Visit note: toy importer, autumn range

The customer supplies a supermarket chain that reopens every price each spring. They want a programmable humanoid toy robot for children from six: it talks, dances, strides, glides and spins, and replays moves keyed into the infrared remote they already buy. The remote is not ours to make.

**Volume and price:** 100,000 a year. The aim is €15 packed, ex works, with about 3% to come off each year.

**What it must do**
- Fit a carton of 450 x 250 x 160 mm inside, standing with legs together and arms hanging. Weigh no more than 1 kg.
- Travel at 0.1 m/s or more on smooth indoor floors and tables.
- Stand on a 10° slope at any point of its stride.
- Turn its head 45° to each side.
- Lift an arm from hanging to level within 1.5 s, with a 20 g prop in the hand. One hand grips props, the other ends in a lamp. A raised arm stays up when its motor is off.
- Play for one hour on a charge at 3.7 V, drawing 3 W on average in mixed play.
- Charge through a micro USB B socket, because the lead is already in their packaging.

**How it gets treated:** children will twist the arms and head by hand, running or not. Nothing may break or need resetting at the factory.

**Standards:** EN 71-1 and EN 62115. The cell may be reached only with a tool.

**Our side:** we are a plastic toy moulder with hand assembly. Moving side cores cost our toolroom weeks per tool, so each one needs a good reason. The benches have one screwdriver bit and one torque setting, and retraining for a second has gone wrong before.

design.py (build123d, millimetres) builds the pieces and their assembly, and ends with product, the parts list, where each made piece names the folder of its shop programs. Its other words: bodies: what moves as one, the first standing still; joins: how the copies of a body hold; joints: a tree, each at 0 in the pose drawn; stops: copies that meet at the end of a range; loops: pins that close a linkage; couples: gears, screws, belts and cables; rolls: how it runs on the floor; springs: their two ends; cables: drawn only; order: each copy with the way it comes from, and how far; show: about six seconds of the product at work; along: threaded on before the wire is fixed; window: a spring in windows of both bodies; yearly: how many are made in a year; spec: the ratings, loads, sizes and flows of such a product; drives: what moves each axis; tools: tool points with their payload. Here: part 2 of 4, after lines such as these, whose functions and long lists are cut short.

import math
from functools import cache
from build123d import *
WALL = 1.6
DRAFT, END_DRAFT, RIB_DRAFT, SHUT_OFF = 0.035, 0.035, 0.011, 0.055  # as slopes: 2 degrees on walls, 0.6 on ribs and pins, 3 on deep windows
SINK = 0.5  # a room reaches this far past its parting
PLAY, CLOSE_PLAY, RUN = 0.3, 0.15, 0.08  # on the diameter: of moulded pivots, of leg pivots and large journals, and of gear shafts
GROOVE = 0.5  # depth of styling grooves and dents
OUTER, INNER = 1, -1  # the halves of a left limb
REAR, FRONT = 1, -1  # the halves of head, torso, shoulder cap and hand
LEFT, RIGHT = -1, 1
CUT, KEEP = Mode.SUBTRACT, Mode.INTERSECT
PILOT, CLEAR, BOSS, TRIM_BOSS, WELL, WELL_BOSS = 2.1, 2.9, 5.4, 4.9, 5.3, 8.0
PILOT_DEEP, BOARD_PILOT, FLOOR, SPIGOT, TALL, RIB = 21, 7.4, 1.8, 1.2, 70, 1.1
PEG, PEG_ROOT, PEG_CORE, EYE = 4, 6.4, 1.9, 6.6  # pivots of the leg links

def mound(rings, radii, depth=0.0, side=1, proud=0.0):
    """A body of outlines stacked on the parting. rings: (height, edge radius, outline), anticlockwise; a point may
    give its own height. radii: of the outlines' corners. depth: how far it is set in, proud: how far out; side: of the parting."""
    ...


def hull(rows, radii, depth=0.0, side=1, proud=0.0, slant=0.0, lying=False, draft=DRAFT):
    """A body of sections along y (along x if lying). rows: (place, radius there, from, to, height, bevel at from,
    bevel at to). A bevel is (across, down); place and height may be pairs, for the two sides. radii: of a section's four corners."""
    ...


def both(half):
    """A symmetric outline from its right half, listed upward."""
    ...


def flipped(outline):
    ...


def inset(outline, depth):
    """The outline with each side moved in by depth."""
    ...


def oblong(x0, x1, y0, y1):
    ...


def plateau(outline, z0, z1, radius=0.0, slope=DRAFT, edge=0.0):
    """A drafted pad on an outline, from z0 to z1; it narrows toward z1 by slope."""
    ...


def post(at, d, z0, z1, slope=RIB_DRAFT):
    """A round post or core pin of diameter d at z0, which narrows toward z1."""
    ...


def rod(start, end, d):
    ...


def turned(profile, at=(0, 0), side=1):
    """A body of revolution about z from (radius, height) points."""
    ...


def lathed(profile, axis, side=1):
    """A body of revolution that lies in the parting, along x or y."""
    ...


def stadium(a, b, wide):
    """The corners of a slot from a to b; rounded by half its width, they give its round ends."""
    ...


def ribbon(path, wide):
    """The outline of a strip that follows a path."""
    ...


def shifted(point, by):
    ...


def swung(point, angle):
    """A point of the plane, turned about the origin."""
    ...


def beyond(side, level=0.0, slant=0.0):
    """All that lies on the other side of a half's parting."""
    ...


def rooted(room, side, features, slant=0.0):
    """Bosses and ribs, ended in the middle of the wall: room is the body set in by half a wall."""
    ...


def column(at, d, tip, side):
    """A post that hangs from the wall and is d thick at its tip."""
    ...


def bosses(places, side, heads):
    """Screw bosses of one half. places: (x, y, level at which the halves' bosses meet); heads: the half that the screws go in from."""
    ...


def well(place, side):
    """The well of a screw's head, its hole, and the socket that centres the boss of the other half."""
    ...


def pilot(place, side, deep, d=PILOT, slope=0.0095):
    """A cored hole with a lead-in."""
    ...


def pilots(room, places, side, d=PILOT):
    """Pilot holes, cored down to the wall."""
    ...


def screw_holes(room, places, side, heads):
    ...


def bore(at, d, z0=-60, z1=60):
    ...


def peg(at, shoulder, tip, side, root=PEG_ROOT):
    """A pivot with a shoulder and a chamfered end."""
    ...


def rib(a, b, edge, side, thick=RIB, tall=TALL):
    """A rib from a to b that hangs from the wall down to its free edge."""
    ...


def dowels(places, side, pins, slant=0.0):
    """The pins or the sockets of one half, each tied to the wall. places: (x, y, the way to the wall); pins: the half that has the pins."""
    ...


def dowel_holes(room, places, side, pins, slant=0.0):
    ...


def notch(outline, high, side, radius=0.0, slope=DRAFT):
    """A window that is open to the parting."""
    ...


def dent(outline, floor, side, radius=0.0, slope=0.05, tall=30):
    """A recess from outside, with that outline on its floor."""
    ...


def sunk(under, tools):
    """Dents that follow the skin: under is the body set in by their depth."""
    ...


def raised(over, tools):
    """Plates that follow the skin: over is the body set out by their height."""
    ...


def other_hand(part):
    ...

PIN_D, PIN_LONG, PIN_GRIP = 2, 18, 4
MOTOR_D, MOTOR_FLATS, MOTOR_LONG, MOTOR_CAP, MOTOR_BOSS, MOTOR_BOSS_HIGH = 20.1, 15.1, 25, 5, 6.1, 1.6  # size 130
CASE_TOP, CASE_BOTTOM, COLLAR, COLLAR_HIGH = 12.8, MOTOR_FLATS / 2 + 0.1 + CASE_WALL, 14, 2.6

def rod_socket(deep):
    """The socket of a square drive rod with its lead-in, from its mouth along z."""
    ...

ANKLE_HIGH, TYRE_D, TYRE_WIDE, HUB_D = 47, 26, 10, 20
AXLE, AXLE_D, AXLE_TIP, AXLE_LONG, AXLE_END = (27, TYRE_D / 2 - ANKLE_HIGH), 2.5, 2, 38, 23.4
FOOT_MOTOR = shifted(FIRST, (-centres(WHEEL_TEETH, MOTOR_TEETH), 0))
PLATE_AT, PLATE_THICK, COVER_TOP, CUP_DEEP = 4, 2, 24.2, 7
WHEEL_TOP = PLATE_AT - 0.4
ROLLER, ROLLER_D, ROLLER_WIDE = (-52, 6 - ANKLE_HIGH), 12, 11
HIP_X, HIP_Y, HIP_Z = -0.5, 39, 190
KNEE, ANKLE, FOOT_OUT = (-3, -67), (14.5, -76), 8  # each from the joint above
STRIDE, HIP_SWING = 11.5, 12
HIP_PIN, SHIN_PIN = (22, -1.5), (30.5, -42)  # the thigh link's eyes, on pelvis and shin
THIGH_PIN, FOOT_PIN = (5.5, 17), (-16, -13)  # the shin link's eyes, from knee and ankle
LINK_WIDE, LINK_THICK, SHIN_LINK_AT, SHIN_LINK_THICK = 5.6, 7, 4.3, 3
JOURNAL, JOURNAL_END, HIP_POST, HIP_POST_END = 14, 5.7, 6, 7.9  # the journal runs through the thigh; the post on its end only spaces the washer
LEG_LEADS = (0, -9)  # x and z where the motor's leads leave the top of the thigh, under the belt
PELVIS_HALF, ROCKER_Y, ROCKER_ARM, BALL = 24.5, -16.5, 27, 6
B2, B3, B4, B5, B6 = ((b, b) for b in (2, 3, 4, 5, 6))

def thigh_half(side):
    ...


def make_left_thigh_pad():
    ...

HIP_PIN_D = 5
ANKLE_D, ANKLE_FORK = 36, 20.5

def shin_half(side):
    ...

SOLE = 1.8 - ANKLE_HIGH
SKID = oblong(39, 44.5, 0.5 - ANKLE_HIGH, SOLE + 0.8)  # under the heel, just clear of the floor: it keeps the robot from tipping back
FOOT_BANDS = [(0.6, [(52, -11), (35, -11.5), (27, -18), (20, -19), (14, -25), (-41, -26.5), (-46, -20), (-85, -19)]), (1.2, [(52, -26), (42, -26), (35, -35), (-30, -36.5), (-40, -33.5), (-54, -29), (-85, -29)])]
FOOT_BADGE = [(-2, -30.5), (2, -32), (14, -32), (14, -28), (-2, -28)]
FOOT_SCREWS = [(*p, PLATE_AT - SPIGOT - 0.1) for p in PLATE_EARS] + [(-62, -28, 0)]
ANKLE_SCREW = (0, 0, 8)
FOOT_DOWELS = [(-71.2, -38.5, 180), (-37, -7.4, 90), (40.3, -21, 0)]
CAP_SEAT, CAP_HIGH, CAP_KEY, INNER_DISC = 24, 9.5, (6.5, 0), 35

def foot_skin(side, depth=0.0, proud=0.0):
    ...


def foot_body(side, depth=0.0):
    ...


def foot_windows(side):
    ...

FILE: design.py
@cache
def foot_half(side):
    room, eye_at = foot_body(side, WALL), SHIN_LINK_AT - FOOT_OUT
    hub_end = WHEEL_TOP - TYRE_WIDE - 1.6
    inside = bosses(FOOT_SCREWS, side, INNER) + dowels(FOOT_DOWELS, side, INNER) + [column(ROLLER, 4.2, side * (ROLLER_WIDE / 2 + 0.3), side)]
    inside.append(rib(shifted(ROLLER, (0, -2)), (ROLLER[0], SOLE), side * (ROLLER_WIDE / 2 + 0.6), side, 3.7, 24))
    holes = screw_holes(room, FOOT_SCREWS, side, INNER) + dowel_holes(room, FOOT_DOWELS, side, INNER) + [pilot((*ROLLER, side * (ROLLER_WIDE / 2 + 0.3)), side, 3.4, PIN_D + 0.14)]
    if side == OUTER:
        shoulder = eye_at + SHIN_LINK_THICK + 0.2
        inside += [peg(FOOT_PIN, shoulder + 0.3, eye_at - 2.7, side, PEG + 0.06), column((0, 0), 9, ANKLE_FORK + 0.3, side)]
        inside += [rib(shifted(FOOT_PIN, (-u, -v)), shifted(FOOT_PIN, (u, v)), shoulder, side, tall=30) for u, v in ((0, 4.4), (2.9, 0))]  # brace the long peg, and seat the link
        inside += [rib((x, -41), (x, -26), COVER_TOP + 0.1, side, 1.4, 8) for x in (-14, 20)]  # the gearbox lies on these
        holes += [bore((0, 0), BOSS + 0.34), bore(CAP_KEY, 2.6), *pilots(room, [(*FOOT_PIN, eye_at - 2.7)], side, PEG_CORE)]
        holes += sunk(foot_skin(side, proud=0.2), [dent(FOOT_BADGE, 24, side, slope=0.02, tall=10)])
    else:
        inside += [column(FOOT_PIN, PEG_ROOT, eye_at - 0.2, side), column(AXLE, 5.6, hub_end, side), column(FOOT_MOTOR, 4, PLATE_AT - MOTOR_LONG - 1.65, side), *bosses([ANKLE_SCREW], side, side)]
        holes += pilots(room, [(*FOOT_PIN, eye_at - 0.2)], side, PEG + 0.2) + pilots(room, [(*AXLE, hub_end)], side, AXLE_TIP + 0.35) + [well(ANKLE_SCREW, side)]
    with BuildPart() as shell:
        add([foot_body(side), plateau(SKID, 0, side * 4)])
        for proud, line in FOOT_BANDS:
            band = plateau([(-85, SOLE + 0.4 + proud), (52, SOLE + 0.4 + proud), *line], 0, side * 40, slope=0.018)
            add(raised(foot_skin(side, proud=proud), [band]))
        add([room, *foot_windows(side)], mode=CUT)
        add(rooted(foot_body(side, WALL / 2), side, inside))
        add(holes, mode=CUT)
    return shell.part


@cache
def ankle_cap_body(depth=0.0):
    r, top = ANKLE_D / 2 - depth, CAP_HIGH - depth
    return turned([(0, -SINK * (depth > 0)), (r, -SINK * (depth > 0)), (r - 0.3, 4 - depth / 3), (r - 3.6 + depth / 2, top - 0.6), (r - 4.6 + depth / 2, top), (10.4 + depth / 2, top), (9.2 + depth / 2, top - 2.2), (7, top - 2.2), (5, top - 1.5), (0, top - 1.2)])


def make_ankle_cap():
    """The ankle's outer pivot; its tab fills the gap over the heel."""
    level = ANKLE_SCREW[2] - CAP_SEAT
    with BuildPart() as cap:
        add(ankle_cap_body())
        add(plateau(oblong(16.8, 23, -1.6, 1.6), 0, 1.6))
        add(ankle_cap_body(WALL), mode=CUT)
        add(rooted(ankle_cap_body(WALL / 2), 1, [column((0, 0), BOSS - 0.1, level, 1), column(CAP_KEY, 2.3, -1.6, 1)]))
        add(pilot((0, 0, level), 1, PILOT_DEEP), mode=CUT)
        add(sunk(ankle_cap_body(GROOVE), [dent(oblong(14, 20, -0.6, 0.6), 3.5, 1, slope=0.03, tall=8).rotate(Axis.Z, 22.5 + 45 * k) for k in range(8)]), mode=CUT)
    return cap.part


def make_left_thigh_outer():
    return thigh_half(OUTER)


def make_left_thigh_inner():
    return thigh_half(INNER)


def make_left_shin_outer():
    return shin_half(OUTER)


def make_left_shin_inner():
    return shin_half(INNER)


def make_left_foot_outer():
    return foot_half(OUTER)


def make_left_foot_inner():
    return foot_half(INNER)


def make_right_thigh_outer():
    return other_hand(thigh_half(OUTER))


def make_right_thigh_inner():
    return other_hand(thigh_half(INNER))


def make_right_thigh_pad():
    return other_hand(make_left_thigh_pad())


def make_right_shin_outer():
    return other_hand(shin_half(OUTER))


def make_right_shin_inner():
    return other_hand(shin_half(INNER))


def make_right_foot_outer():
    return other_hand(foot_half(OUTER))


def make_right_foot_inner():
    return other_hand(foot_half(INNER))


# ---------------------------------------------------------------- pelvis: x back, y up from the hip, z to the left

PELVIS = [(-9, -22.5), (9, -22.5), (21.5, -9), (22, 15.7), (-21.5, 15.7), (-21, -9)]
PELVIS_SIDE = [(-6, -13), (6, -13), (16.5, -6), (18.5, 14.9), (-18.5, 14.9), (-16.5, -6)]
PELVIS_SEAT = [(6, -17), (22, -12.5), (26.6, -4), (26.6, 1.6), (6, 1.6)]
PELVIS_NECK, PELVIS_TOP, PELVIS_FLANGE = 12, 21.5, (17.95, 19.65)
PELVIS_SCREWS = [(-13.2, -3, 0), (13.4, 1.5, 0)]
BELT_SCREW_Z, HIP_PILOT = 203, 8.5
ROCKER_HUB, ROCKER_STUB, ROCKER_HALF, ROCKER_TIP, TAIL_Y, TAIL_THICK = 11.6, 7, 3, (3.4, 23.8), -9.9, 2
RETURN_X, RETURN_WINDOW = 12, 13  # the centring spring lies in a window of the rocker's tail and of two ribs
RETURN_D, RETURN_WIRE, RETURN_FREE, RETURN_COILS = 6.2, 0.7, 17, 7  # 8 N with the legs together, 12 N at full stride
CROTCH_END = 11  # under the rocker's window, the wall ends square this far from the seam
rocker_angle = lambda hip: math.degrees(math.asin(-ROCKER_Y * math.tan(math.radians(hip)) / ROCKER_ARM))
ROCKER_WINDOW = swung(ROCKER_TIP, -rocker_angle(HIP_SWING))[0] + 0.22  # half its width


@cache
def pelvis_body(side, depth=0.0):
    body = mound([(0, 0, PELVIS), (14, 8, inset(PELVIS, 0.5)), (PELVIS_HALF, 1.5, PELVIS_SIDE)], [8, 8, 9, 1.5, 1.5, 9], depth, side)
    neck = plateau(inset(oblong(-20.9, 21.4, 5, PELVIS_TOP), depth), -side * SINK * (depth > 0), side * (PELVIS_NECK - depth), slope=0.018)
    r, end = JOURNAL / 2 - depth, HIP_Y + JOURNAL_END - depth
    journal = turned([(0, PELVIS_HALF - 3), (r + 0.03, PELVIS_HALF - 3), (r - 0.19, end - 0.8), (r - 0.9, end), (0, end)], side=side)
    seat = mound([(0, 0, PELVIS_SEAT), (11, 7, inset(PELVIS_SEAT, 0.4)), (22.5, 2, [(9, -11), (16, -7.5), (19, -3), (19, 0.6), (9, 0.6)])], [1, 8, 5, 1, 1], depth, side)
    return body.fuse(neck, journal, seat)


def pelvis_windows(side):
    belt, wide = BELT_SCREW_Z - HIP_Z, ROCKER_WINDOW
    stop = plateau(oblong(-wide, wide, ROCKER_Y - ROCKER_HALF - 0.5, ROCKER_Y + ROCKER_HALF + 0.55), -side, side * 26, slope=RIB_DRAFT)  # its sides end the stride
    return [stop, rod((0, ROCKER_Y - 7, 0), (0, ROCKER_Y, 0), ROCKER_STUB + PLAY), rod((17, belt, 0), (26, belt, 0), WELL_BOSS + 0.9), rod((-26, belt, 0), (-17, belt, 0), BOSS + 1.1)]


def crotch_notch(side):
    """Blunts the lower edge of the rocker's window."""
    return dent(oblong(-ROCKER_WINDOW, ROCKER_WINDOW, ROCKER_Y - 10, ROCKER_Y - ROCKER_HALF), CROTCH_END, side, slope=SHUT_OFF)


def pelvis_half(side):
    room, (x, y), half = pelvis_body(side, WALL), HIP_PIN, RETURN_D / 2 - 0.15
    seats = [notch(oblong(RETURN_X - half, RETURN_X + half, TAIL_Y - 4, TAIL_Y + 4), RETURN_WINDOW / 2, side, slope=RIB_DRAFT), rod((0, TAIL_Y - 4, 0), (0, TAIL_Y, 0), ROCKER_HUB + PLAY)]
    ribs = [rib((start, TAIL_Y + way * (TAIL_THICK / 2 + 1.1)), (25, TAIL_Y + way * (TAIL_THICK / 2 + 1.1)), side * 0.25, side, 1.3, 26).cut(*seats) for start, way in ((-21, -1), (7.6, 1))]
    inside = bosses(PELVIS_SCREWS, side, INNER) + ribs  # the ribs seat the spring, and the lower one is the rocker's bearing
    inside += [column((0, 0), JOURNAL + 0.2, side * 0.25, side), rib((0, 7), (0, 24), side * 5.5, side, tall=22)]  # the journal goes on to the seam, braced to the top and to both screws
    inside += [rib((u / 2, v / 2), (u * 0.85, v * 0.85), side * (SPIGOT + 0.3), side, tall=26) for u, v, _ in PELVIS_SCREWS]
    shoulder, end, hollow = HIP_Y - LINK_THICK / 2 - 0.7, HIP_Y + JOURNAL_END, JOURNAL - 2 * WALL
    pin = [(0, 0), (3.7, 0), (3.1, shoulder), (HIP_PIN_D / 2, shoulder), (HIP_PIN_D / 2 - 0.06, HIP_Y + 2.6), (HIP_PIN_D / 2 - 1.3, HIP_Y + 4.2), (0, HIP_Y + 4.2)]
    with BuildPart() as half:
        add(pelvis_body(side))
        add(plateau(oblong(-15, 15, *PELVIS_FLANGE), side * (PELVIS_NECK - 0.5), side * (PELVIS_NECK + 7), slope=RIB_DRAFT))  # held by the torso
        add(turned(pin, HIP_PIN, side))  # the thigh link's pin
        add([room, pilot((x, y, 0), side, shoulder - 2, 3.6)], mode=CUT)
        add(rooted(pelvis_body(side, WALL / 2), side, inside))
        add([*screw_holes(room, PELVIS_SCREWS, side, INNER), post((0, 0), hollow + 0.6, 0, side * (end - WALL), 0.0095)], mode=CUT)
        add([post((0, 0), HIP_POST, side * (end - 0.5), side * (HIP_Y + HIP_POST_END), 0.0095), post((0, 0), BOSS, side * (end - 1), side * (HIP_Y + HIP_POST_END - HIP_PILOT - 1))])
        add([pilot((0, 0, side * (HIP_Y + HIP_POST_END)), -side, HIP_PILOT), *pelvis_windows(side), crotch_notch(side)], mode=CUT)
    return half.part


def make_left_pelvis():
    return pelvis_half(OUTER)


def make_right_pelvis():
    return pelvis_half(INNER)


def rocker_tail(grown=0.0):
    x0, x1, end = RETURN_X - 5.6, RETURN_X + 5.5, RETURN_WINDOW / 2 + 1.8
    return inset([(5, -2), (x0, -4), (x0, -end), (x1, -end), (x1, end), (x0, end), (x0, 4), (5, 2)], -grown)


def rocker_pockets(grown=0.0):
    pocket = [(-3.1, 6.6), (3.1, 6.6), (1.9, 21.4), (-1.9, 21.4)]
    slots = [plateau(inset(outline, -grown), -4, 1.4 + grown, slope=0.018) for outline in (pocket, oblong(-0.75, 0.75, 20.5, ROCKER_ARM + 1.4))]
    return [slot.rotate(Axis.Z, turn) for slot in slots for turn in (0, 180)] + [post((0, 0), ROCKER_STUB - 2.8 + 2 * grown, -7, grown)]


def make_rocker():
    """Ties the thighs in opposite phase; z is its pivot."""
    hub, stub, (tip, end), top = ROCKER_HUB / 2, ROCKER_STUB / 2, ROCKER_TIP, TAIL_Y - ROCKER_Y + TAIL_THICK / 2
    bar = both([(tip, -end), (hub - 0.2, 0), (tip, end)])
    with BuildPart() as rocker:
        add(mound([(-ROCKER_HALF, 0, inset(bar, 0.06)), (0, 0, bar), (ROCKER_HALF, 0, inset(bar, 0.06))], 0))
        add(turned([(0, -5.9), (stub - 0.3, -5.9), (stub - 0.02, -5.6), (stub, -3.8), (4.5, -3.8), (4.55, -2.8), (hub - 0.05, -2.8), (hub, 0), (hub - 0.08, top), (0, top)]))
        add(plateau(rocker_tail(), top - TAIL_THICK, top - 0.05, slope=RIB_DRAFT))
        for side in (1, -1):
            add(rod((0, side * (end - 1), 0), (0, side * ROCKER_ARM, 0), BALL - 1.25))
            add(Solid.make_sphere(BALL / 2, Plane((0, side * ROCKER_ARM, 0), z_dir=(0, side, 0), x_dir=(0, 0, 1))))
        add(plateau(oblong(RETURN_X - 4, RETURN_X + 4, -RETURN_WINDOW / 2, RETURN_WINDOW / 2), top + 1, top - 3, slope=0), mode=CUT)
        add([*rocker_pockets(), post((0, 0), ROCKER_HUB - 2 * WALL, top + 0.1, WALL)], mode=CUT)
    return rocker.part

# ---------------------------------------------------------------- right shoulder cap: x outward, y up, z back; the origin is the arm's pivot

SHOULDER_Y, SHOULDER_Z, SHOULDER_TILT = 59, 289.5, 14.5
FLANK, HUB, HUB_FLANGE, HUB_END, SOCKET_FLOOR = -16.5, 18, 23, -25.3, -19  # the torso's side, and the cap's hub in it
SPREAD, SPREAD_PEG, SPREAD_PEG_D = 45, 12, 3.2  # a stop peg in each half, under the pivot
ARM_HALF, RING, RING_GAP, RING_SEAT = 10, (8, 2.5), 2, 12.2  # an O-ring, squeezed 20% on its seat, makes each friction joint
CAP = [(-16, -25), (-8, -25.5), (16.5, -16), (22.8, -6), (21, 13), (5, 25.2), (-16, 20.5)]
CAP_FACE = [(-15.4, -23), (-8.5, -23.5), (14, -13.5), (18.5, -5.5), (17, 11), (3, 19.5), (-15.4, 16.5)]
CAP_PLATE = [(-15.2, -23.4), (-9, -24), (14.6, -11), (15, 11), (-15.2, 15.3)]
CAP_SCREW, CAP_DOWELS = [(0, 0, 2)], [(-0.5, 20.2, None)]
CAP_FACET = [(-9, 18.6), (3.5, 21), (2.5, 22.8)]
NECK_RANGE, SWING_RANGE, OVERRUN = (-50, 50), (-45, 100), 5  # the controller's ranges; so far beyond them, a tooth on the flange meets a rib of the torso
CAP_TOOTH, CAP_TOOTH_WIDE, TOOTH_TIP, TOOTH_TAPER, STOP_RIB = 15, 3.4, 2.6, 17, 2.4


def stop_tooth(reach, x0, x1, grown=0.0):
    """A tooth on -y, for a flange that turns about x."""
    tip, root = TOOTH_TIP + grown, TOOTH_TIP + grown + (reach - 4) * math.tan(math.radians(TOOTH_TAPER))
    return Solid.extrude(Face(Wire.make_polygon([(x0, -4, -root), (x0, -reach - grown, -tip), (x0, -reach - grown, tip), (x0, -4, root)])), (x1 - x0, 0, 0))


@cache
def cap_body(side, depth=0.0):
    body = mound([(0, 0, CAP), (12, 3, inset(CAP, 0.42)), (16.6, 2, CAP_FACE)], [2, 3, 5, 5, 6, 4, 2], depth, side)
    rings = [(8, 0, inset(CAP_PLATE, 0.4)), (17.4, 0.6, inset(CAP_PLATE, 0.75)), (19, 0.6, inset(CAP_PLATE, 2.6))]
    plate = plateau(inset(CAP_PLATE, 1.6 + depth), side * 8, side * (19 - depth)) if depth else mound(rings, [1.5, 2.5, 2.5, 2.5, 1.5], side=side)
    r, end = HUB / 2 - depth, FLANK - 3.5 + depth * 1.4
    hub = lathed([(0, end), (r, end + 0.2), (r, FLANK + 3), (0, FLANK + 3)], "x", side)
    return body.fuse(plate, hub if depth else hub.cut(beyond(side)))


def cap_windows(side):
    slot = oblong(2, 34, -34, 10)
    socket = Plane.YZ.offset(HUB_END) * rod_socket(SOCKET_FLOOR - HUB_END)
    return [notch(oblong(-11.6, 12, -34, -8), ARM_HALF + 0.4, side), mound([(-3, 0, inset(slot, -SHUT_OFF * (ARM_HALF + 3.4))), (ARM_HALF + 0.4, 6, slot)], 0, side=side),
            notch(oblong(FLANK - 5, FLANK, 5.3, 7.2), 1.3, side), socket]


@cache
def cap_half(side):
    room, wall = cap_body(side, WALL), FLANK - WALL - 0.3
    flange = [(0, HUB_END), (4.4, HUB_END + 0.3), (4.8, HUB_END + 0.8), (4.8, wall - 1.8), (HUB_FLANGE / 2, wall - 1.4), (HUB_FLANGE / 2, wall - 0.15), (5, wall + 0.25), (0, wall + 0.25)]
    if side == REAR:
        inside = [column((0, 0), RING_SEAT, ARM_HALF - 0.1 + RING_GAP, side)]
    else:
        inside = [column((0, 0), 7.6, -ARM_HALF - 0.05, side)]
    stop = [column((0, -SPREAD_PEG), SPREAD_PEG_D, side * (ARM_HALF - 1.9), side), rib((-3.8, -SPREAD_PEG), (3.8, -SPREAD_PEG), side * (ARM_HALF + 0.3), side, 1.5, 12)]
    inside += [solid.rotate(Axis.Z, SPREAD / 2) for solid in stop]
    with BuildPart() as half:
        add(cap_body(side))
        add(lathed(flange, "x", side).cut(beyond(side)))
        add(stop_tooth(CAP_TOOTH, -30, 0) & plateau(oblong(wall - 0.2 - CAP_TOOTH_WIDE, wall - 0.2, -20, 0), 0, side * 8, slope=RIB_DRAFT))
        add([room, *cap_windows(side)], mode=CUT)
        add(rooted(cap_body(side, WALL / 2), side, bosses(CAP_SCREW, side, REAR) + dowels(CAP_DOWELS, side, FRONT) + inside))
        add(screw_holes(room, CAP_SCREW, side, REAR) + dowel_holes(room, CAP_DOWELS, side, FRONT), mode=CUT)
        if side == FRONT:
            add(sunk(cap_body(side, 0.4), [dent(CAP_FACET, 8, side, slope=0.02, tall=10)]), mode=CUT)
            add(dent(inset(CAP_PLATE, 3.4), 19 - 0.3, side, 1.5), mode=CUT)
    return half.part


def make_right_cap_front():
    return cap_half(FRONT)


def make_right_cap_rear():
    return cap_half(REAR)


def make_left_cap_front():
    return other_hand(cap_half(FRONT))


def make_left_cap_rear():
    return other_hand(cap_half(REAR))


# ---------------------------------------------------------------- arms: x back, y up, z outward on the left arm

ELBOW, ELBOW_BEND, ELBOW_D, ELBOW_OUT, TONGUE = (0, -46.5), 80, 21, 17, 7.4
ELBOW_TAIL, TAIL_REACH, TAIL_WIDE = 98, 13, 3.4  # a tail on the forearm's tongue meets a rib of the upper arm at each end of the bend
ARM_SCREWS = [(0, -16.5, 0), (*ELBOW, 0)]
BLOCK_ROWS = [((-36, -53), 1.5, -15, 15.5, 15.5, B3, B3), (-30, 2, -15.5, 15.5, 15.5, B3, B3), (-26.5, 1, -13, 13, 13, B3, B3)]

@cache
def upper_body(side, depth=0.0):
    ball, r, top = (18 if side == OUTER else 12.4), ELBOW_D / 2 - depth, ELBOW_OUT - depth
    rows = [(y, radius, -ARM_HALF, ARM_HALF, high, (3.6, 3.6), (3.6, 3.6)) for y, radius, high in ((-31, 0, 10.5), (-20, 3, 10.5), (-9, 9, ball), (6, 9, ball), (13, 2, ball - 6.5))]
    barrel = turned([(0, -SINK * (depth > 0)), (r + 0.3, -SINK * (depth > 0)), (r - 0.25, top - 1), (r - 1.1, top), (0, top)], ELBOW, side)
    return hull(rows, [2] * 4, depth, side, draft=0.018).fuse(hull(BLOCK_ROWS, [1.5] * 4, depth, side), barrel)


def upper_windows(side):
    swing, (x, y) = math.radians(SPREAD / 2), ELBOW
    fork = [(-20, y - 16), (11.2, y - 16), (11.2, y + 3), (8, y + 8), (3, y + 11.1), (-20, y + 11.1)]
    reach, slot = SPREAD_PEG * math.sin(swing) + SPREAD_PEG_D / 2 + 0.05, (-SPREAD_PEG - 1.9, 2 - SPREAD_PEG * math.cos(swing))
    stops = [notch(oblong(u, u + 5, *slot), reach, side) for u in (-12, 7)]
    return [notch(fork, TONGUE + 0.3, side), *stops, rod((5, 0, 0), (12, 0, 0), WELL_BOSS + 0.25 + PLAY), rod((-12, 0, 0), (-5, 0, 0), BOSS + 0.3 + PLAY), notch(oblong(-2, 2, 9, 15), 1.5, side)]


def elbow_tail(side, high=TONGUE - 0.1, reach=TAIL_REACH):
    return plateau(oblong(ELBOW_D / 2 - 1.2, reach, -TAIL_WIDE / 2, TAIL_WIDE / 2), 0, side * high, slope=RIB_DRAFT).rotate(Axis.Z, ELBOW_TAIL)


@cache
def upper_arm_half(side):
    room, top = upper_body(side, WALL), ELBOW_OUT
    if side == OUTER:
        inside = [column(ELBOW, 7.6, TONGUE + 0.05, side)]
    else:
        inside = [column(ELBOW, RING_SEAT, -TONGUE - RING_GAP, side)]
    for bend, ends, thick in ((0, ((-15, 11.9), (-3, 11.9)), 1.3), (ELBOW_BEND, ((11.9, 1.5), (15, 1.5)), 2)):
        inside.append(rib(*ends, side * 0.25, side, thick, 20).cut(elbow_tail(side, 22, 13.8).rotate(Axis.Z, -bend)).moved(Location((*ELBOW, 0))))
    with BuildPart() as half:
        add(upper_body(side))
        add([room, *upper_windows(side)], mode=CUT)
        add(rooted(upper_body(side, WALL / 2), side, bosses(ARM_SCREWS, side, INNER) + inside))
        add(screw_holes(room, ARM_SCREWS, side, INNER), mode=CUT)
        add(turned([(0, top + 1), (0, top - 0.2), (4.6, top - GROOVE), (5.8, top - GROOVE), (6.4, top + 0.1), (6.4, top + 1)], ELBOW, side), mode=CUT)
    return half.part


def make_left_upper_arm_outer():
    return upper_arm_half(OUTER)


def make_left_upper_arm_inner():
    return upper_arm_half(INNER)


def make_right_upper_arm_outer():
    return other_hand(upper_arm_half(OUTER))


def make_right_upper_arm_inner():
    return other_hand(upper_arm_half(INNER))


# The forearms, from the elbow. The left one carries the lamp, the right one the claw.
WRIST, WRIST_NECK = {LEFT: -64, RIGHT: -52}, (7, 6)
FOREARM_SCREWS = {LEFT: [(0, -38, 0), (-8, -55.5, 0)], RIGHT: [(-2, -39, 0)]}
FOREARM_DOWELS = {LEFT: [], RIGHT: [(-14.8, -25, 180), (10.3, -25, 0)]}
GUARD, GUARD_SEAT, GUARD_THICK, GUARD_PEGS = stadium((0, -47.5), (0, -28.5), 11), 19.7, 2, [(0, -46.5), (0, -29.5)]
HOSE_ENDS, HOSE_STUB = [(19.1, -25), (17.2, -55)], 4
FOREARM_SLOTS = [((-9, y), (-2.5, y)) for y in (-28.5, -33.5, -38.5)]


def drum_row(y, radius, r, front=None):
    """A round section."""
    bevel = (0.586 * r, 0.586 * r)
    return y, radius, front or -r, r, r, bevel, bevel


def forearm_skin(arm, side, depth=0.0, proud=0.0):
    if arm == LEFT:
        rows = [drum_row(WRIST[arm], 1, 14), drum_row(-59, 3, 16.6), drum_row(-42, 14, 19.6), drum_row(-22, 3, 19), drum_row(-17.5, 2, 14.2), drum_row(-11.5, 1, 13.4, -9.5)]
        return hull(rows, [20] * 4, depth, side, proud)
    rows = [(WRIST[arm], 1, -11.5, 11.5, 11, B3, B3), (-44, 5, -14, 12.5, 12.5, B4, B4), (-31, 8, -21, 16, 17.5, (6, 5), (6, 5)), (-20, 3, -20, 16, 17, (6, 5), (6, 5)), (-11.5, 1, -9.5, 13, 15, B4, B4)]
    return hull(rows, [1.5] * 4, depth, side, proud)


@cache
def forearm_body(arm, side, depth=0.0):
    low, top = -side * SINK * (depth > 0), side * (TONGUE - depth)
    lobes = [post((0, 0), ELBOW_D - 0.2 - 2 * depth, low, top, 0.02), plateau(inset(oblong(-7.6, 9.4, -16, -2), depth), low, top)]
    if arm == LEFT:
        lobes.append(plateau(inset(GUARD, depth - 0.6), side * 8, side * (GUARD_SEAT - depth), 6 - depth))
    return forearm_skin(arm, side, depth).fuse(*lobes)


def forearm_windows(arm, side):
    wide, high = WRIST_NECK
    windows = [notch(oblong(-wide - 0.32, wide + 0.32, WRIST[arm] - 2, WRIST[arm] + 3), high + 0.1, side), notch(oblong(-4.6, 1, 8, 15), 1.3, side)]
    return windows + [rod((x - 4, y, 0), (x + 2, y, 0), HOSE_STUB + 0.1) for x, y in HOSE_ENDS if arm == LEFT]


def forearm_half(arm, side):
    room, places = forearm_body(arm, side, WALL), FOREARM_SCREWS[arm]
    with BuildPart() as half:
        add(forearm_body(arm, side))
        if arm == LEFT:
            add(raised(forearm_skin(arm, side, proud=0.5), [notch([(-24, -47), (-10, -47), (-10, -24), (-24, -24)], 6.5, side).cut(beyond(side, 0.01))]))
            add(sunk(forearm_skin(arm, side, 0.4), [dent(oblong(x0, x1, -48.9, -47.9), -1, side, slope=RIB_DRAFT) for x0, x1 in ((-25, -7), (7, 25))]), mode=CUT)
        elif side == OUTER:
            add(sunk(forearm_skin(arm, side, GROOVE), [dent(stadium(a, b, 2), 9, side, 1, 0.02, 12) for a, b in FOREARM_SLOTS]), mode=CUT)
        add(room, mode=CUT)
        add(rooted(forearm_body(arm, side, WALL / 2), side, bosses(places, side, INNER) + dowels(FOREARM_DOWELS[arm], side, INNER)) + [elbow_tail(side)])
        add(screw_holes(room, places, side, INNER) + dowel_holes(room, FOREARM_DOWELS[arm], side, INNER), mode=CUT)
        add([bore((0, 0), (BOSS if side == OUTER else WELL_BOSS) + 0.2 + PLAY), *forearm_windows(arm, side)], mode=CUT)
        if arm == LEFT:
            add([bore(at, 2.5, side * 14, side * 22) for at in GUARD_PEGS], mode=CUT)
    return half.part


def make_left_forearm_outer():
    return forearm_half(LEFT, OUTER)


def make_left_forearm_inner():
    return forearm_half(LEFT, INNER)


def make_right_forearm_outer():
    return other_hand(forearm_half(RIGHT, OUTER))


def make_right_forearm_inner():
    return other_hand(forearm_half(RIGHT, INNER))


def make_forearm_guard():
    with BuildPart() as guard:
        add(plateau(GUARD, 0, GUARD_THICK, 5.5, 0.15, 0.5))
        add(dent(inset(GUARD, 2.4), GUARD_THICK - GROOVE, 1, 3.1, 0.3, 2), mode=CUT)
        add([post(at, 2.4, 0.5, -2) for at in GUARD_PEGS])
    return guard.part


HOSE_D, HOSE_RIBS, HOSE_BOW = 7, 10, 0.9


def make_hose():
    """A ribbed dummy hose between two fittings, whose stubs the forearm's halves trap."""
    (x0, y0), (x1, y1) = HOSE_ENDS
    path = Edge.make_three_point_arc((x0 + 3.6, y0 - 3), ((x0 + x1) / 2 + 3.8 + HOSE_BOW, (y0 + y1) / 2), (x1 + 4, y1 + 2))
    bead = [(0, -1.3), (HOSE_D / 2 - 0.8, -1.2), (HOSE_D / 2, -0.35), (HOSE_D / 2, 0.35), (HOSE_D / 2 - 0.8, 1.2), (0, 1.3)]
    fittings = [[(x0 + 0.4, y0 - 7), (x0 + 7.6, y0 - 6), (x0 + 5.5, y0 + 1), (x0 + 0.1, y0 + 4.5)], [(x1 - 0.3, y1 - 4), (x1 + 5.5, y1 - 1), (x1 + 8, y1 + 4), (x1 + 1.2, y1 + 5)]]
    with BuildPart() as hose:
        add(Solid.sweep(Face(Wire.make_circle(HOSE_D / 2 - 1, Plane(path @ 0, z_dir=path % 0))), Wire([path])))
        for k in range(HOSE_RIBS):
            share = 0.15 + 0.72 * k / (HOSE_RIBS - 1)
            add(Plane(path @ share, z_dir=path % share, x_dir=(0, 0, 1)) * turned([(r, z * 0.75) for r, z in bead]))
        for outline, (x, y) in zip(fittings, HOSE_ENDS):
            add(mound([(-3.8, 1.5, inset(outline, 0.7)), (0, 0, outline), (3.8, 1.5, inset(outline, 0.7))], 1.5))
            add(lathed([(0, x - 4.6), (2.9, x - 4.4), (2.9, x - 2.9), (HOSE_STUB / 2, x - 2.7), (HOSE_STUB / 2, x + 2), (0, x + 2)], "x").moved(Location((0, y, 0))))
    return hose.part


def wrist_neck(side, depth=0.0):
    """The square neck and flange that the forearm traps, from the wrist."""
    (wide, high), low = WRIST_NECK, -2 * side
    if depth:
        return [plateau(oblong(depth - wide, wide - depth, -5, 3.6 - depth), low, side * (high - depth))]
    return [plateau(oblong(-wide - 0.2, wide + 0.2, -3, 3.5), low, side * high), plateau(oblong(-wide - 1.8, wide + 1.8, 1.95, 3.7), low, side * (high + 1.6), slope=RIB_DRAFT)]


CONE_LEAN, CONE_MOUTH, DOME_D, DOME_HIGH, DOME_FLANGE = 7, -22.5, 33, 8, 36.4  # from the wrist; the mouth leans back
CONE_DOWELS = [(-11.6, -10, 180), (11.6, -10, 0)]


def cone_mouth(shape):
    return shape.rotate(Axis.Z, CONE_LEAN).moved(Location((0, CONE_MOUTH, 0)))


@cache
def cone_body(side, depth=0.0):
    flare = lathed([(0, -0.15 - depth), (14.9 - depth, -0.7 - depth), (20 - depth, -18.4), (0, -18.4)], "y", side)
    rim = [(0, 9), (18.6 - depth, 8.6 - depth), (21.4 - depth, 3 - depth / 2), (21.7 - depth, 0), (20.8 - depth, -0.4 + depth), (20.4 - depth, -3.4 + depth * 1.2), (0, -4.2 + depth * 1.25)]
    body = flare.fuse(cone_mouth(lathed(rim, "y", side)), *wrist_neck(side, depth))
    return body.cut(beyond(side, -SINK * (depth > 0)))


def cone_windows(side):
    seat = [(0, 1.9), (DOME_D / 2 + 0.3, 1.8), (DOME_D / 2 + 0.3, 0.2), (DOME_FLANGE / 2 + 0.5, 0.1), (DOME_FLANGE / 2 + 0.5, -1.6), (DOME_D / 2 + 0.15, -1.7), (DOME_D / 2 + 0.15, -6), (0, -6)]
    return [cone_mouth(lathed(seat, "y", side)), rod((0, 0, 0), (0, 5, 0), 5.1)]


def cone_half(side):
    ledge = cone_mouth(lathed([(DOME_D / 2, 1.3), (20.3, 1.6), (20.3, -2.5), (DOME_D / 2, -2.5)], "y", side)).cut(beyond(side))
    with BuildPart() as half:
        add(cone_body(side))
        add(cone_body(side, WALL), mode=CUT)
        add([ledge, *rooted(cone_body(side, WALL / 2), side, dowels(CONE_DOWELS, side, INNER))])
        add(cone_windows(side) + dowel_holes(cone_body(side, WALL), CONE_DOWELS, side, INNER), mode=CUT)
    return half.part


def make_cone_outer():
    return cone_half(OUTER)


def make_cone_inner():
    return cone_half(INNER)


def dome_body(depth=0.0):
    r, top = DOME_D / 2 - depth, 1.5 + DOME_HIGH - depth
    with BuildPart() as dome:
        with BuildSketch(Plane.XZ):
            with BuildLine():
                Polyline((0, top), (0, -SINK * (depth > 0)), (r, -SINK * (depth > 0)), (r - 0.2, 3.4 - depth / 2))
                TangentArc((0, top), (r - 0.2, 3.4 - depth / 2), tangent=(1, 0))
            make_face()
        revolve()
    return dome.part.rotate(Axis.Z, 53)


def make_dome():
    with BuildPart() as dome:
        add([dome_body(), post((0, 0), DOME_FLANGE, 0, 1.5)])
        add(dome_body(WALL), mode=CUT)
    return dome.part


# The claw, from the wrist. Its seam leans outward to the knuckle.
HAND_SLANT, KNUCKLE_Y, KNUCKLE_D, HAND_HALF = -0.25, -31, 12.4, 15.4
KNUCKLE = (0, KNUCKLE_Y, HAND_SLANT * KNUCKLE_Y)
FINGER_SHUT, FINGER_OPENS, FINGER_NECK, FINGER_HALF, FINGER_PIN = 72, 40, 3.3, 9, 4
FINGER_CORD, FINGER_GAP = 1.5, 1.15  # its friction ring, and the room that squeezes it
HAND_ROWS = [(-30, 1, -HAND_HALF + 0.6, HAND_HALF - 0.6, B2, B2), (-24, 3, -HAND_HALF, HAND_HALF, B3, B3), (-14, 4, -HAND_HALF, HAND_HALF, B4, B4), (-0.15, 1.5, -12.5, 12.5, B4, B4)]
HAND_HIGH = {OUTER: [5.2, 9, 13, 9.5], INNER: [5.2, 7.8, 10, 11]}
PALM_SCREW, CUFF_SKIRT = (0, -17, 3), 5.5
THUMB = [(10.3, -2.5), (7, -12.6), (9.3, -18.5), (8.4, -22.6), (4.3, -25.8), (4, -30), (6.6, -31.3), (10.4, -27.4), (14.4, -26.4), (16.8, -21.4), (19.2, -20.8), (16.2, -11.4), (13.6, -9.4), (13.2, -4.6)]  # inward and up
THUMB_X, THUMB_WIDE, THUMB_TAB = -8.2, 7.5, (-10, -5)


def at_knuckle(shape):
    return shape.moved(Location(KNUCKLE))


def hand_skin(side, depth=0.0):
    return hull([(y, r, a, b, high, fore, aft) for (y, r, a, b, fore, aft), high in zip(HAND_ROWS, HAND_HIGH[side])], [1.5] * 4, depth, side, slant=HAND_SLANT)


@cache
def hand_body(side, depth=0.0):
    r, x = KNUCKLE_D / 2 - depth, HAND_HALF - depth
    barrel = lathed([(0, -x - 1.4), (r - 2.2, -x - 0.9), (r - 1.4, -x + 0.2), (r, -x + 0.5), (r, x - 0.5), (r - 1.4, x - 0.2), (r - 2.2, x + 0.9), (0, x + 1.4)], "x", side)
    trim = beyond(side, -SINK * (depth > 0), HAND_SLANT)
    return hand_skin(side, depth).fuse(*(lobe.cut(trim) for lobe in (at_knuckle(barrel), *wrist_neck(side, depth))))


def hand_windows(side):
    pins = at_knuckle(rod((-12.6, 0, 0), (12.6, 0, 0), FINGER_PIN + PLAY))
    return [pins] + [at_knuckle(notch(oblong(-FINGER_HALF - 0.3, FINGER_HALF + 0.3, -9, 2.45), 9, side))] * (side == INNER)


def make_thumb():
    """A hook that is cored out from the front; its root is glued onto its seat on the palm, where the tab locates it."""
    hollow = [(8.6, -12.6), (10.7, -18.4), (9.5, -23.4), (5.6, -26.5), (5.4, -29.2), (6.4, -29.7), (9.7, -26.2), (13.5, -25.2), (15.9, -20.3), (17.5, -19.9), (15.1, -12.2), (12.3, -10.1), (9.6, -9.6)]
    with BuildPart() as thumb:
        add(plateau(THUMB, 0, THUMB_WIDE, 0.8, 0.018))
        add(dent(hollow, WALL, 1, 0.6, 0.018, THUMB_WIDE), mode=CUT)
        add(plateau(oblong(5, 10, *THUMB_TAB), 0, WALL))
    return thumb.part


def hand_half(side):
    room, (x, y, z) = hand_body(side, WALL), PALM_SCREW
    cheeks = [plateau(oblong(u, u + 1.2, KNUCKLE_Y - 7, KNUCKLE_Y + 5), KNUCKLE[2] - 3 * side, KNUCKLE[2] + 9 * side, slope=0.0095) for u in (-FINGER_HALF - 1.45, FINGER_HALF - 0.1 + FINGER_GAP)]
    with BuildPart() as half:
        add(hand_body(side))
        if side == INNER:
            (u0, y0), (u1, y1) = THUMB[:2]
            slope = (u0 - u1) / (y0 - y1)
            add(plateau([(-14.3, y1 + 0.4), (THUMB_X + 1, y1 + 0.4), (THUMB_X + 1, y0 - 0.6), (-12.7, y0 - 0.6)], -2, -12) & beyond(side, u0 - slope * y0 - 0.02, -slope))  # the thumb's seat
        add(room, mode=CUT)
        add([solid for cheek in cheeks for solid in (cheek & hand_body(side, WALL / 2)).cut(beyond(side, 0.05, HAND_SLANT)).solids()])
        if side == INNER:
            stop = rib((-9.6, KNUCKLE_Y + 2.9), (9.6, KNUCKLE_Y + 2.9), KNUCKLE[2] - 3.85, side, 1.2, 8)  # of the shut fingers
            add(rooted(hand_body(side, WALL / 2), side, [*bosses([PALM_SCREW], side, side), stop], HAND_SLANT))
            add(plateau(inset(oblong(THUMB_X - WALL, THUMB_X, *THUMB_TAB), -0.05), -4, -13, slope=0), mode=CUT)
        add([well(PALM_SCREW, side) if side == INNER else bore((x, y), BOSS + 0.5), *hand_windows(side)], mode=CUT)
    return half.part


def make_palm():
    return other_hand(hand_half(INNER))


def make_hand_back():
    return other_hand(hand_half(OUTER))


def cuff_body(depth=0.0):
    rows = [(y, r, a - 2.1, b + 2.1, high + CUFF_SKIRT + WALL + 0.05, *[(u + 1, v + 1) for u, v in (fore, aft)]) for (y, r, a, b, fore, aft), high in zip(HAND_ROWS, HAND_HIGH[OUTER])]
    rows[0], rows[-1] = (rows[0][0], 0, *rows[0][2:]), (rows[-1][0], 0.6, *rows[-1][2:])
    return hull(rows, [2] * 4, depth, OUTER, slant=HAND_SLANT).moved(Location((0, 0, -CUFF_SKIRT)))


def cuff_windows():
    edge = [(-26.5, 30), (-26.5, 13.6), (-19, 13.4), (-16, 3), (-11, -8), (-40, -8), (-40, 30)]
    return [Solid.extrude(Face(Wire.make_polygon([(-25, *p) for p in edge])), (50, 0, 0)), hand_skin(OUTER).moved(Location((0, 0.1, 0.05))), notch(oblong(-13.3, 13.3, -4, 2), 5, OUTER, slope=0.018)]


def make_cuff():
    """Covers the back of the hand; its post takes the palm's screw."""
    x, y, z = PALM_SCREW
    with BuildPart() as cuff:
        add(cuff_body())
        add(sunk(cuff_body(GROOVE), [post((u, -12.5), 3.4, 30, 10) for u in (-5, 0, 5)]), mode=CUT)
        add(cuff_body(WALL), mode=CUT)
        add(cuff_windows(), mode=CUT)
        add(rooted(cuff_body(WALL / 2), OUTER, bosses([PALM_SCREW], OUTER, INNER), HAND_SLANT))
        add(pilots(cuff_body(WALL), [PALM_SCREW], OUTER), mode=CUT)
    return other_hand(cuff.part)


FINGER_ROWS = [(-26, 1.5, -12.5, 12.5, 2.6), (-20, 2, -14, 14, 6), (-13, 2, -14.5, 14.5, 7.5), (-7.2, 1, -14.5, 14.5, 5.5)]
FINGER_PITCH, FINGER_UNDER = 7, 2.8


def finger_body(depth=0.0):
    return hull([(*row, (1.4, 1.4), (1.4, 1.4)) for row in FINGER_ROWS], [1] * 4, depth)


def finger_pockets():
    rows = [(-23.4, 0, 1.6), (-19.6, 0, 4), (-13, 0, 5.2), (-9.2, 0, 4.2)]
    slots = [hull([(y, r, x - 2.2, x + 2.2, high + 6, (0.5, 0.5), (0.5, 0.5)) for y, r, high in rows], [0] * 4, draft=RIB_DRAFT).moved(Location((0, 0, -6))) for x in (-9.6, -3.3, 3.3, 9.6)]
    return slots + [plateau(oblong(x - 2.8, x + 2.8, -7, 2.4), -6, 1.6) for x in (-3.9, 3.9)]


def make_fingers():
    """Four fingers in one block, from the knuckle."""
    r, x = KNUCKLE_D / 2 - WALL - 0.3, FINGER_HALF
    barrel = [(0, -x - 3.3), (FINGER_PIN / 2, -x - 3.1), (FINGER_PIN / 2, -x - 0.3), (r, -x - 0.15), (r, x - 0.15), (FINGER_PIN / 2, x), (FINGER_PIN / 2, x + 3.1), (0, x + 3.3)]
    grooves = [oblong(u - 0.5, u + 0.5, -30, -8.5) for u in (-FINGER_PITCH, 0, FINGER_PITCH)] + [oblong(-16, 16, y - 0.5, y + 0.5) for y in (-13, -19.5)]
    with BuildPart() as fingers:
        add(finger_body())
        for outline in grooves:
            add(sunk(finger_body(GROOVE), [dent(outline, 1.2, 1, slope=0.02, tall=9)]), mode=CUT)
        add(finger_body().mirror(Plane.XY) & beyond(-1, FINGER_UNDER))
        add([plateau(oblong(0.3 - x, x - 0.3, -9, 0), 0, side * FINGER_NECK) for side in (1, -1)])
        add(lathed(barrel, "x"))
        add(finger_pockets(), mode=CUT)
    return other_hand(fingers.part)


# ---------------------------------------------------------------- torso and backpack: x right, y up from the floor, z back


def flank(out, down):
    """A point on the right, measured from the shoulder's pivot along its axis and down the torso's side."""
    return shifted((SHOULDER_Y, SHOULDER_Z), swung((out, -down), SHOULDER_TILT))


def flank_points(back, z):
    return [(*flank(FLANK - back, down), z) for down in (29, -19)]


TORSO_RIM = [(0, 206), (34, 206), (35, 219), (43, 231), (48.4, 246), flank(FLANK, 29), flank(FLANK, -19), (28, 310), (0, 311)]
TORSO = {FRONT: [(16, 7, [(0, 206.5), (33, 206.5), (34, 219.5), (42, 231.5), (47.5, 246, 17), *flank_points(0.35, 20), (27, 308.5), (0, 309.5)]),
                 (26, 8, [(0, 207, 26), (22, 207, 25.2), (24, 220, 25.5), (29, 232, 26.5), (35, 247, 28.5), (38, 259, 29.5), (29, 295, 27), (20, 301, 25), (0, 302, 26)]),
                 (34.5, 5, [(0, 251), (6, 251), (10, 252.5), (14, 255), (17, 258), (18, 264), (15, 281), (9, 286), (0, 287)])],
         REAR: [(14, 7, [(0, 206.5), (32.5, 206.5), (33.5, 219.5), (41.5, 232), (47.5, 246, 15), *flank_points(0.35, 19), (27, 309), (0, 310)]),
                (25, 3, [(0, 207), (22, 207), (27, 220), (34, 232), (39, 247), (41, 258), (32, 297), (22, 303), (0, 304)])]}
TORSO_RADII = [2, 2, 5, 8, 8, 4, 3, 5, 9, 5, 3, 4, 8, 8, 5, 2]
ARMOUR_STEP = 1.2
ARMOUR = {FRONT: both([(11, 253.5), (21, 236), (25, 235), (47, 243.5), (60, 243.5), (60, 320)]), REAR: both([(26, 229), (39, 242.5), (60, 243.5), (60, 320)])}
BELT_LOW, BELT_TOP, BELT_HALF, GIRDLE_TOP = 206, 212.5, 37, 221
FLAP = {FRONT: both([(11, 184.5), (17, 190), (17, 203), (25, 203), (25, 210)]), REAR: both([(14, 192.3), (25, 205), (25, 210)])}
FLAP_FACE, FLAP_BACK = 24.8, {FRONT: 22.4, REAR: 22}
TORSO_SCREWS = [(s * x, y, 0) for x, y in ((26.7, 302), (31, 236)) for s in (-1, 1)]
BELT_SCREW = (0, BELT_SCREW_Z, 12)
TORSO_DOWELS = [(s * (p := flank(FLANK - 5.6, 24))[0], p[1], 90 + s * (SHOULDER_TILT - 90)) for s in (-1, 1)]
JACK = (BELT_HALF, 212.5)  # a blind socket on the right seam
PLINTH, PLINTH_TOP = both([(25.5, 215.5), (33.5, 226), (39, 250), (40.6, 268), (37, 292.5), (22, 298.5)]), 35  # under the backpack
PACK_SCREWS = [(s * x, y, 44) for x, y in ((30.4, 288.4), (27.3, 226)) for s in (-1, 1)]
MAIN_BOARD_AT, MAIN_SCREWS, WIRE_SLOT = (0, 275.5, 38), [(-22, 257), (22, 292)], oblong(-19, 19, 249, 258)  # the plugs pass this window before the board covers half of it
CELL, CELL_BOARD, CELL_AT, CELL_PLAY, TAPE = (30, 42, 8), 4, (0, 232.2), 0.5, (24, 30, 0.8)
NECK_JOURNAL, NECK_FLOOR, NECK_DRIVE_Z, DRIVE_SET_IN = 24, 308.6, 229, 12
CHEST_BOSS, CHEST_STUDS, CHEST_FACE, WINDOW, WINDOW_SEAT = (0, 268), 14, 34.5, oblong(-4.5, 4.5, 278.5, 287), 32.2
EMITTER_TIP, MIC = 33.9, (0, 262.2)  # the microphone listens through the notch under the boss
EMITTER, EMITTER_PLATE, BUTTON, BUTTON_FLATS, BEZEL_FACE = (0, 249), oblong(-8, 8, 243, 254), (0, 236.5), 11, 30.8
CHEST_BOARD_AT, CHEST_SCREWS = (0, 259.5, -23.5), [(0, 257), (0, 272)]
BUCKLE_PLATE = both([(24, 203.4), (23.6, 211), (15, 223), (6, 223), (4.5, 211.5)])
BUCKLE = both([(11, 197), (15.5, 203), (11.5, 209), (6, 209), (4.5, 206.5)])
ACCENT, ACCENT_VIEW = [(-11, -4), (2, -9), (11.5, 1), (14, 7.5), (-10, 2.5)], (0.52, -0.36, -0.77)


def hexagon(at, flats):
    return [shifted(at, swung((flats / math.sqrt(3), 0), 60 * k)) for k in range(6)]


@cache
def torso_skin(side, depth=0.0, proud=0.0):
    return mound([(z, r, both(half)) for z, r, half in [(0, 0, TORSO_RIM), *TORSO[side]]], TORSO_RADII, depth, side, proud)


def collar_well(depth=0.0):
    """The hollow of the collar, round the neck."""
    if depth:
        return plateau(oblong(-22, 22, NECK_FLOOR - 1.3, 330), -2, 20.6, slope=-RIB_DRAFT)
    return hull([(NECK_FLOOR, 0, -20.4, 20.4, 21.2, B6, B6), (330, 0, -20.4, 20.4, 21.2, B6, B6)], [3] * 4).moved(Location((0, 0, -2)))


@cache
def torso_body(side, depth=0.0):
    armour = torso_skin(side, depth) & plateau(inset(ARMOUR[side], depth), -2 * side, 45 * side)
    lobes = [hull([(BELT_LOW, 0.6, -BELT_HALF, BELT_HALF, FLAP_FACE + 0.1, (12, 11), (12, 11)), (BELT_TOP, 0.6, -BELT_HALF, BELT_HALF, FLAP_FACE + 0.1, (12, 11), (12, 11))], [3] * 4, depth, side, draft=0.018)]
    if side == REAR:
        lobes.append(mound([(10, 0, inset(PLINTH, -0.45)), (PLINTH_TOP, 0, PLINTH)], 2.5, depth))
        lobes += [] if depth else [hull([(300, 0, -23, 23, 22.4, B5, B5), (315, 0.8, -22.2, 22.2, 21.2, B5, B5)], [3] * 4)]
    else:
        lobes += [plateau(inset(EMITTER_PLATE, depth), -20, depth - CHEST_FACE + 1.2), plateau(hexagon(BUTTON, 19.4 - 2 * depth), -20, depth - BEZEL_FACE)]
    body = torso_skin(side, depth, -ARMOUR_STEP).fuse(armour, *lobes)
    return body.cut(collar_well(depth) if side == REAR else plateau(oblong(-23 - depth, 23 + depth, NECK_FLOOR + 0.3 - depth, 330), 2, -30, slope=-DRAFT))


def under_flap(side, grown=0.0):
    high = FLAP_BACK[side] + grown
    return notch(inset(oblong(-24.4, 24.4, 180, BELT_LOW + 2.7), -grown - SHUT_OFF * high), high, side, slope=SHUT_OFF)


def torso_windows(side):
    hubs = [rod(*((s * u, v, 0) for u, v in (flank(FLANK - 4, 0), flank(FLANK + 1, 0))), HUB + PLAY) for s in (-1, 1)]
    leads = [notch(oblong(x - 2, x + 2, BELT_LOW - 1, BELT_LOW + WALL + 0.6), 5, side) for x in (s * (HIP_Y + LEG_LEADS[1] - 0.8) for s in (-1, 1))]  # from the legs
    return hubs + leads + [rod((JACK[0] - 1, JACK[1], 0), (JACK[0] + 2, JACK[1], 0), 4.4), rod((0, 304, 0), (0, 312, 0), NECK_JOURNAL + PLAY), under_flap(side), notch(oblong(-12.7, 12.7, 200, 212.1), 21.8, side, slope=RIB_DRAFT)]


def cradles(side):
    """Ribs that hold the gearboxes by their square collars."""
    ribs, faces = [], (CASE_TOP + 1.8, -CASE_BOTTOM - 0.95)
    for h in faces:
        for hand in (LEFT, RIGHT) if side == FRONT and h > 0 else (LEFT, RIGHT, 0):  # 0: the neck's
            spot = lambda t: (hand * (p := flank(FLANK - DRIVE_SET_IN - CASE_TOP + h, t))[0], p[1]) if hand else (t, NECK_DRIVE_Z + h)
            seat = COLLAR / 2 + 0.08
            ribs.append(rib(spot(-10.5), spot(10.5), side * 0.25, side, 1.1, 40).cut(notch(stadium(spot(2 - seat), spot(seat - 2), 4), seat, side, slope=RIB_DRAFT)))
    return ribs


def turn_stops(side):
    """The ribs that end the turn of the arms and of the head; each is cut to the flank of the tooth that meets it."""
    end, y, edge = (SWING_RANGE[1] + OVERRUN, 7.4, 10.6) if side == FRONT else (SWING_RANGE[0] - OVERRUN, -6.3, 11.3)
    inner = FLANK - WALL - CAP_TOOTH_WIDE
    ribs = [rib((inner, y), (FLANK, y), side * edge, side, STOP_RIB, 20).cut(stop_tooth(CAP_TOOTH, -30, 0, 0.02).rotate(Axis.X, end))]
    ribs += [rib((inner - 0.5, y + 0.5), (inner - 0.5, y + 5), side * (edge + 0.3), side, 1.2, 20)] * (side == FRONT)
    ribs = [solid.moved(Location((SHOULDER_Y, SHOULDER_Z, 0), (0, 0, SHOULDER_TILT))) for solid in ribs]
    tooth = stop_tooth(NECK_TOOTH, 295, 315, 0.02).rotate(Axis.Z, 90).rotate(Axis.Y, 180 + side * (NECK_RANGE[1] + OVERRUN))
    return ribs + [solid.mirror(Plane.YZ) for solid in ribs] + [rib((-7.4, NECK_FLOOR - 4.4), (-7.4, NECK_FLOOR + 2), side * 14.8, side, STOP_RIB, 16).cut(tooth)]


def belt_ribs(side):
    """The pelvis's flange lies between these."""
    low, high = (HIP_Z + y for y in PELVIS_FLANGE)
    lower = [rib((s * 12.9, low - 0.85), (s * 26, low - 0.85), side * 0.25, side, tall=FLAP_BACK[side]) & under_flap(side, 0.4) for s in (-1, 1)]
    return lower + [rib((s * 12.9, high + 0.85), (s * 24.15, high + 0.85), side * 0.25, side, tall=FLAP_FACE - 1.4) for s in (-1, 1)]


def chest_details():
    (x, y), sun = CHEST_BOSS, CHEST_FACE - GROOVE
    disc = turned([(0, sun - 0.7), (8.6, sun - 0.7), (8.5, sun + 0.1), (8.1, CHEST_FACE - 0.1), (0, CHEST_FACE - 0.1)], CHEST_BOSS, FRONT)
    rays = [plateau(stadium(*(shifted(CHEST_BOSS, swung((r, 0), a)) for r in (3.2, 7.2)), 1), -sun, -CHEST_FACE - 0.3) for a in (55, 90, 125)]
    ring = [(0, sun - 1), (3.3, sun - 1), (3.1, CHEST_FACE + 0.7), (2.2, CHEST_FACE + 0.7), (2, CHEST_FACE + 0.1), (0, CHEST_FACE + 0.1)]
    stud = [(0, sun - 0.7), (2.9, sun - 0.7), (2.6, CHEST_FACE + 0.5), (1.9, CHEST_FACE + 0.5), (1.7, CHEST_FACE + 0.1), (0.9, CHEST_FACE + 0.8), (0, CHEST_FACE + 0.9)]
    return [disc, *rays, turned(ring, CHEST_BOSS, FRONT)] + [turned(stud, (s * CHEST_STUDS, y), FRONT) for s in (-1, 1)]


def torso_shell(side):
    room = torso_body(side, WALL)
    girdle = raised(torso_skin(side, proud=-0.3), [plateau(oblong(-40, 40, BELT_TOP - 2, GIRDLE_TOP), side * 0.01, side * 18)])
    jack = lathed([(0, JACK[0] - 5), (4.8, JACK[0] - 5), (4.4, JACK[0] + 0.8), (0, JACK[0] + 1)], "x", side).moved(Location((0, JACK[1], 0))).cut(beyond(side))
    plates = [plateau(FLAP[side], side * (FLAP_BACK[side] - 0.01), side * FLAP_FACE, 0.6)]
    plates += [plateau(BUCKLE_PLATE, -15, -26.8, slope=0.018), plateau(both([(3.6, 212), (5, 228.5)]), -20, -27.6)] if side == FRONT else []
    with BuildPart() as shell:
        add([torso_body(side), *girdle, jack, *plates])
        add([room, *torso_windows(side)], mode=CUT)
        inside = rooted(torso_body(side, WALL / 2), side, bosses(TORSO_SCREWS, side, REAR) + dowels(TORSO_DOWELS, side, REAR) + cradles(side) + turn_stops(side))
        add(inside + belt_ribs(side) + [boss & beyond(side, FLAP_FACE - 1) for boss in bosses([BELT_SCREW], side, REAR)])
        add(screw_holes(room, TORSO_SCREWS, side, REAR) + dowel_holes(room, TORSO_DOWELS, side, REAR) + [well(BELT_SCREW, side) if side == REAR else pilot(BELT_SCREW, side, PILOT_DEEP)], mode=CUT)
    return shell.part


def cell_bay():
    """A fence round the cell, which keeps it from the backpack's bosses and from the leads; its own leads leave by the gap."""
    (x, y), (wide, long, _), top = CELL_AT, CELL, PLINTH_TOP + 7
    room = inset(oblong(x - long / 2, x + long / 2, y - wide / 2, y + wide / 2), -CELL_PLAY)
    return plateau(inset(room, -1.15), PLINTH_TOP - 0.5, top, slope=RIB_DRAFT).cut(dent(room, PLINTH_TOP, REAR, slope=RIB_DRAFT, tall=9), dent(oblong(x + 15, x + 30, y, y + 9), PLINTH_TOP, REAR, tall=9))


def make_torso_rear():
    level = MAIN_BOARD_AT[2]
    posts = [post((x, y), BOSS + 0.2, PLINTH_TOP - 1, z) for x, y, z in PACK_SCREWS] + [post((-x, y), 2.4, PLINTH_TOP - 0.5, level) for x, y in MAIN_SCREWS]
    posts += [post(at, BOSS, PLINTH_TOP - 0.5, end) for at in MAIN_SCREWS for end in (level, PLINTH_TOP - 5.8)]
    holes = [pilot(place, FRONT, place[2] - PLINTH_TOP - 0.2) for place in PACK_SCREWS] + [pilot((*at, level), FRONT, BOARD_PILOT) for at in MAIN_SCREWS]
    with BuildPart() as shell:
        add([torso_shell(REAR), cell_bay(), *posts])
        add([*holes, plateau(WIRE_SLOT, PLINTH_TOP + 1, PLINTH_TOP - 2.2), post((0, 302.2), 4.4, 30, 21)], mode=CUT)  # and a vent
    return shell.part

def make_torso_front():
    channel = both([(7, 255), (7, 260), (10.2, 265), (10.2, 271), (7, 276), (8, 299), (16, 300), (21.5, 303), (22, 306)])  # it ends in the scoop under the neck
    seams = ribbon([(41.5, 258), (39, 272), (35, 288), (30.5, 300)], 0.9)  # set off the shoulders' rims
    level = CHEST_BOARD_AT[2]
    grooves = sunk(torso_skin(FRONT, GROOVE), [dent(channel, 14, FRONT, slope=0.02)] + [dent(outline, 14, FRONT, slope=RIB_DRAFT, tall=22) for outline in (seams, flipped(seams))])
    grooves += sunk(torso_skin(FRONT, 0.8), [dent(oblong(-6, 6, 295, 298), 20, FRONT)]) + [dent(oblong(x - 0.4, x + 0.4, 183, 196), FLAP_FACE - 0.4, FRONT, tall=2) for x in (-8.5, 8.5)]
    seats = [dent(inset(BUCKLE, -0.1), FLAP_FACE - 0.05, FRONT), dent(inset(WINDOW, -0.1), WINDOW_SEAT, FRONT), dent([shifted(MIC, p) for p in oblong(-2, 2, -1, 1)], CHEST_FACE - GROOVE + 0.05, FRONT, tall=2)]
    openings = [plateau(inset(WINDOW, 0.9), -28, -34, slope=0), bore(MIC, 1.2, -36, -31), bore(EMITTER, 3.1, -36, -29), plateau(hexagon(BUTTON, BUTTON_FLATS + PLAY), -26, -33, slope=0)]
    with BuildPart() as shell:
        add(torso_shell(FRONT), clean=False)
        add(grooves, mode=CUT)
        add(chest_details() + rooted(torso_body(FRONT, WALL / 2), FRONT, [column(at, BOSS, level, FRONT) for at in CHEST_SCREWS] + [plateau(inset(WINDOW, -1.3), -36, 1.3 - WINDOW_SEAT)]))
        add([pilot((*at, level), FRONT, 8.6) for at in CHEST_SCREWS] + seats + openings, mode=CUT)
    return shell.part


def make_buckle():
    with BuildPart() as buckle:
        add(plateau(BUCKLE, 0, 2.2, 0.8, 0.2))
    return buckle.part


def make_chest_window():
    with BuildPart() as pane:
        add(plateau(WINDOW, 0, 1.5, 0.6))
    return pane.part


def make_chest_button():
    with BuildPart() as button:
        add([plateau(hexagon((0, 0), BUTTON_FLATS + 2.4), 0, 1.1), plateau(hexagon((0, 0), BUTTON_FLATS), 1, 3.4, 0.3, 0.018, 0.5)])
    return button.part


ACCENT_PLANE, LEFT_ACCENT_PLANE = (Plane((hand * 31, 232, -22), x_dir=(hand * ACCENT_VIEW[2], 0, -ACCENT_VIEW[0]), z_dir=(ACCENT_VIEW[0], hand * ACCENT_VIEW[1], hand * ACCENT_VIEW[2])) for hand in (RIGHT, LEFT))


def belly(proud):
    """The belly's skin, seen from the right rib accent."""
    return torso_skin(FRONT, proud=proud - ARMOUR_STEP).moved(ACCENT_PLANE.location.inverse())
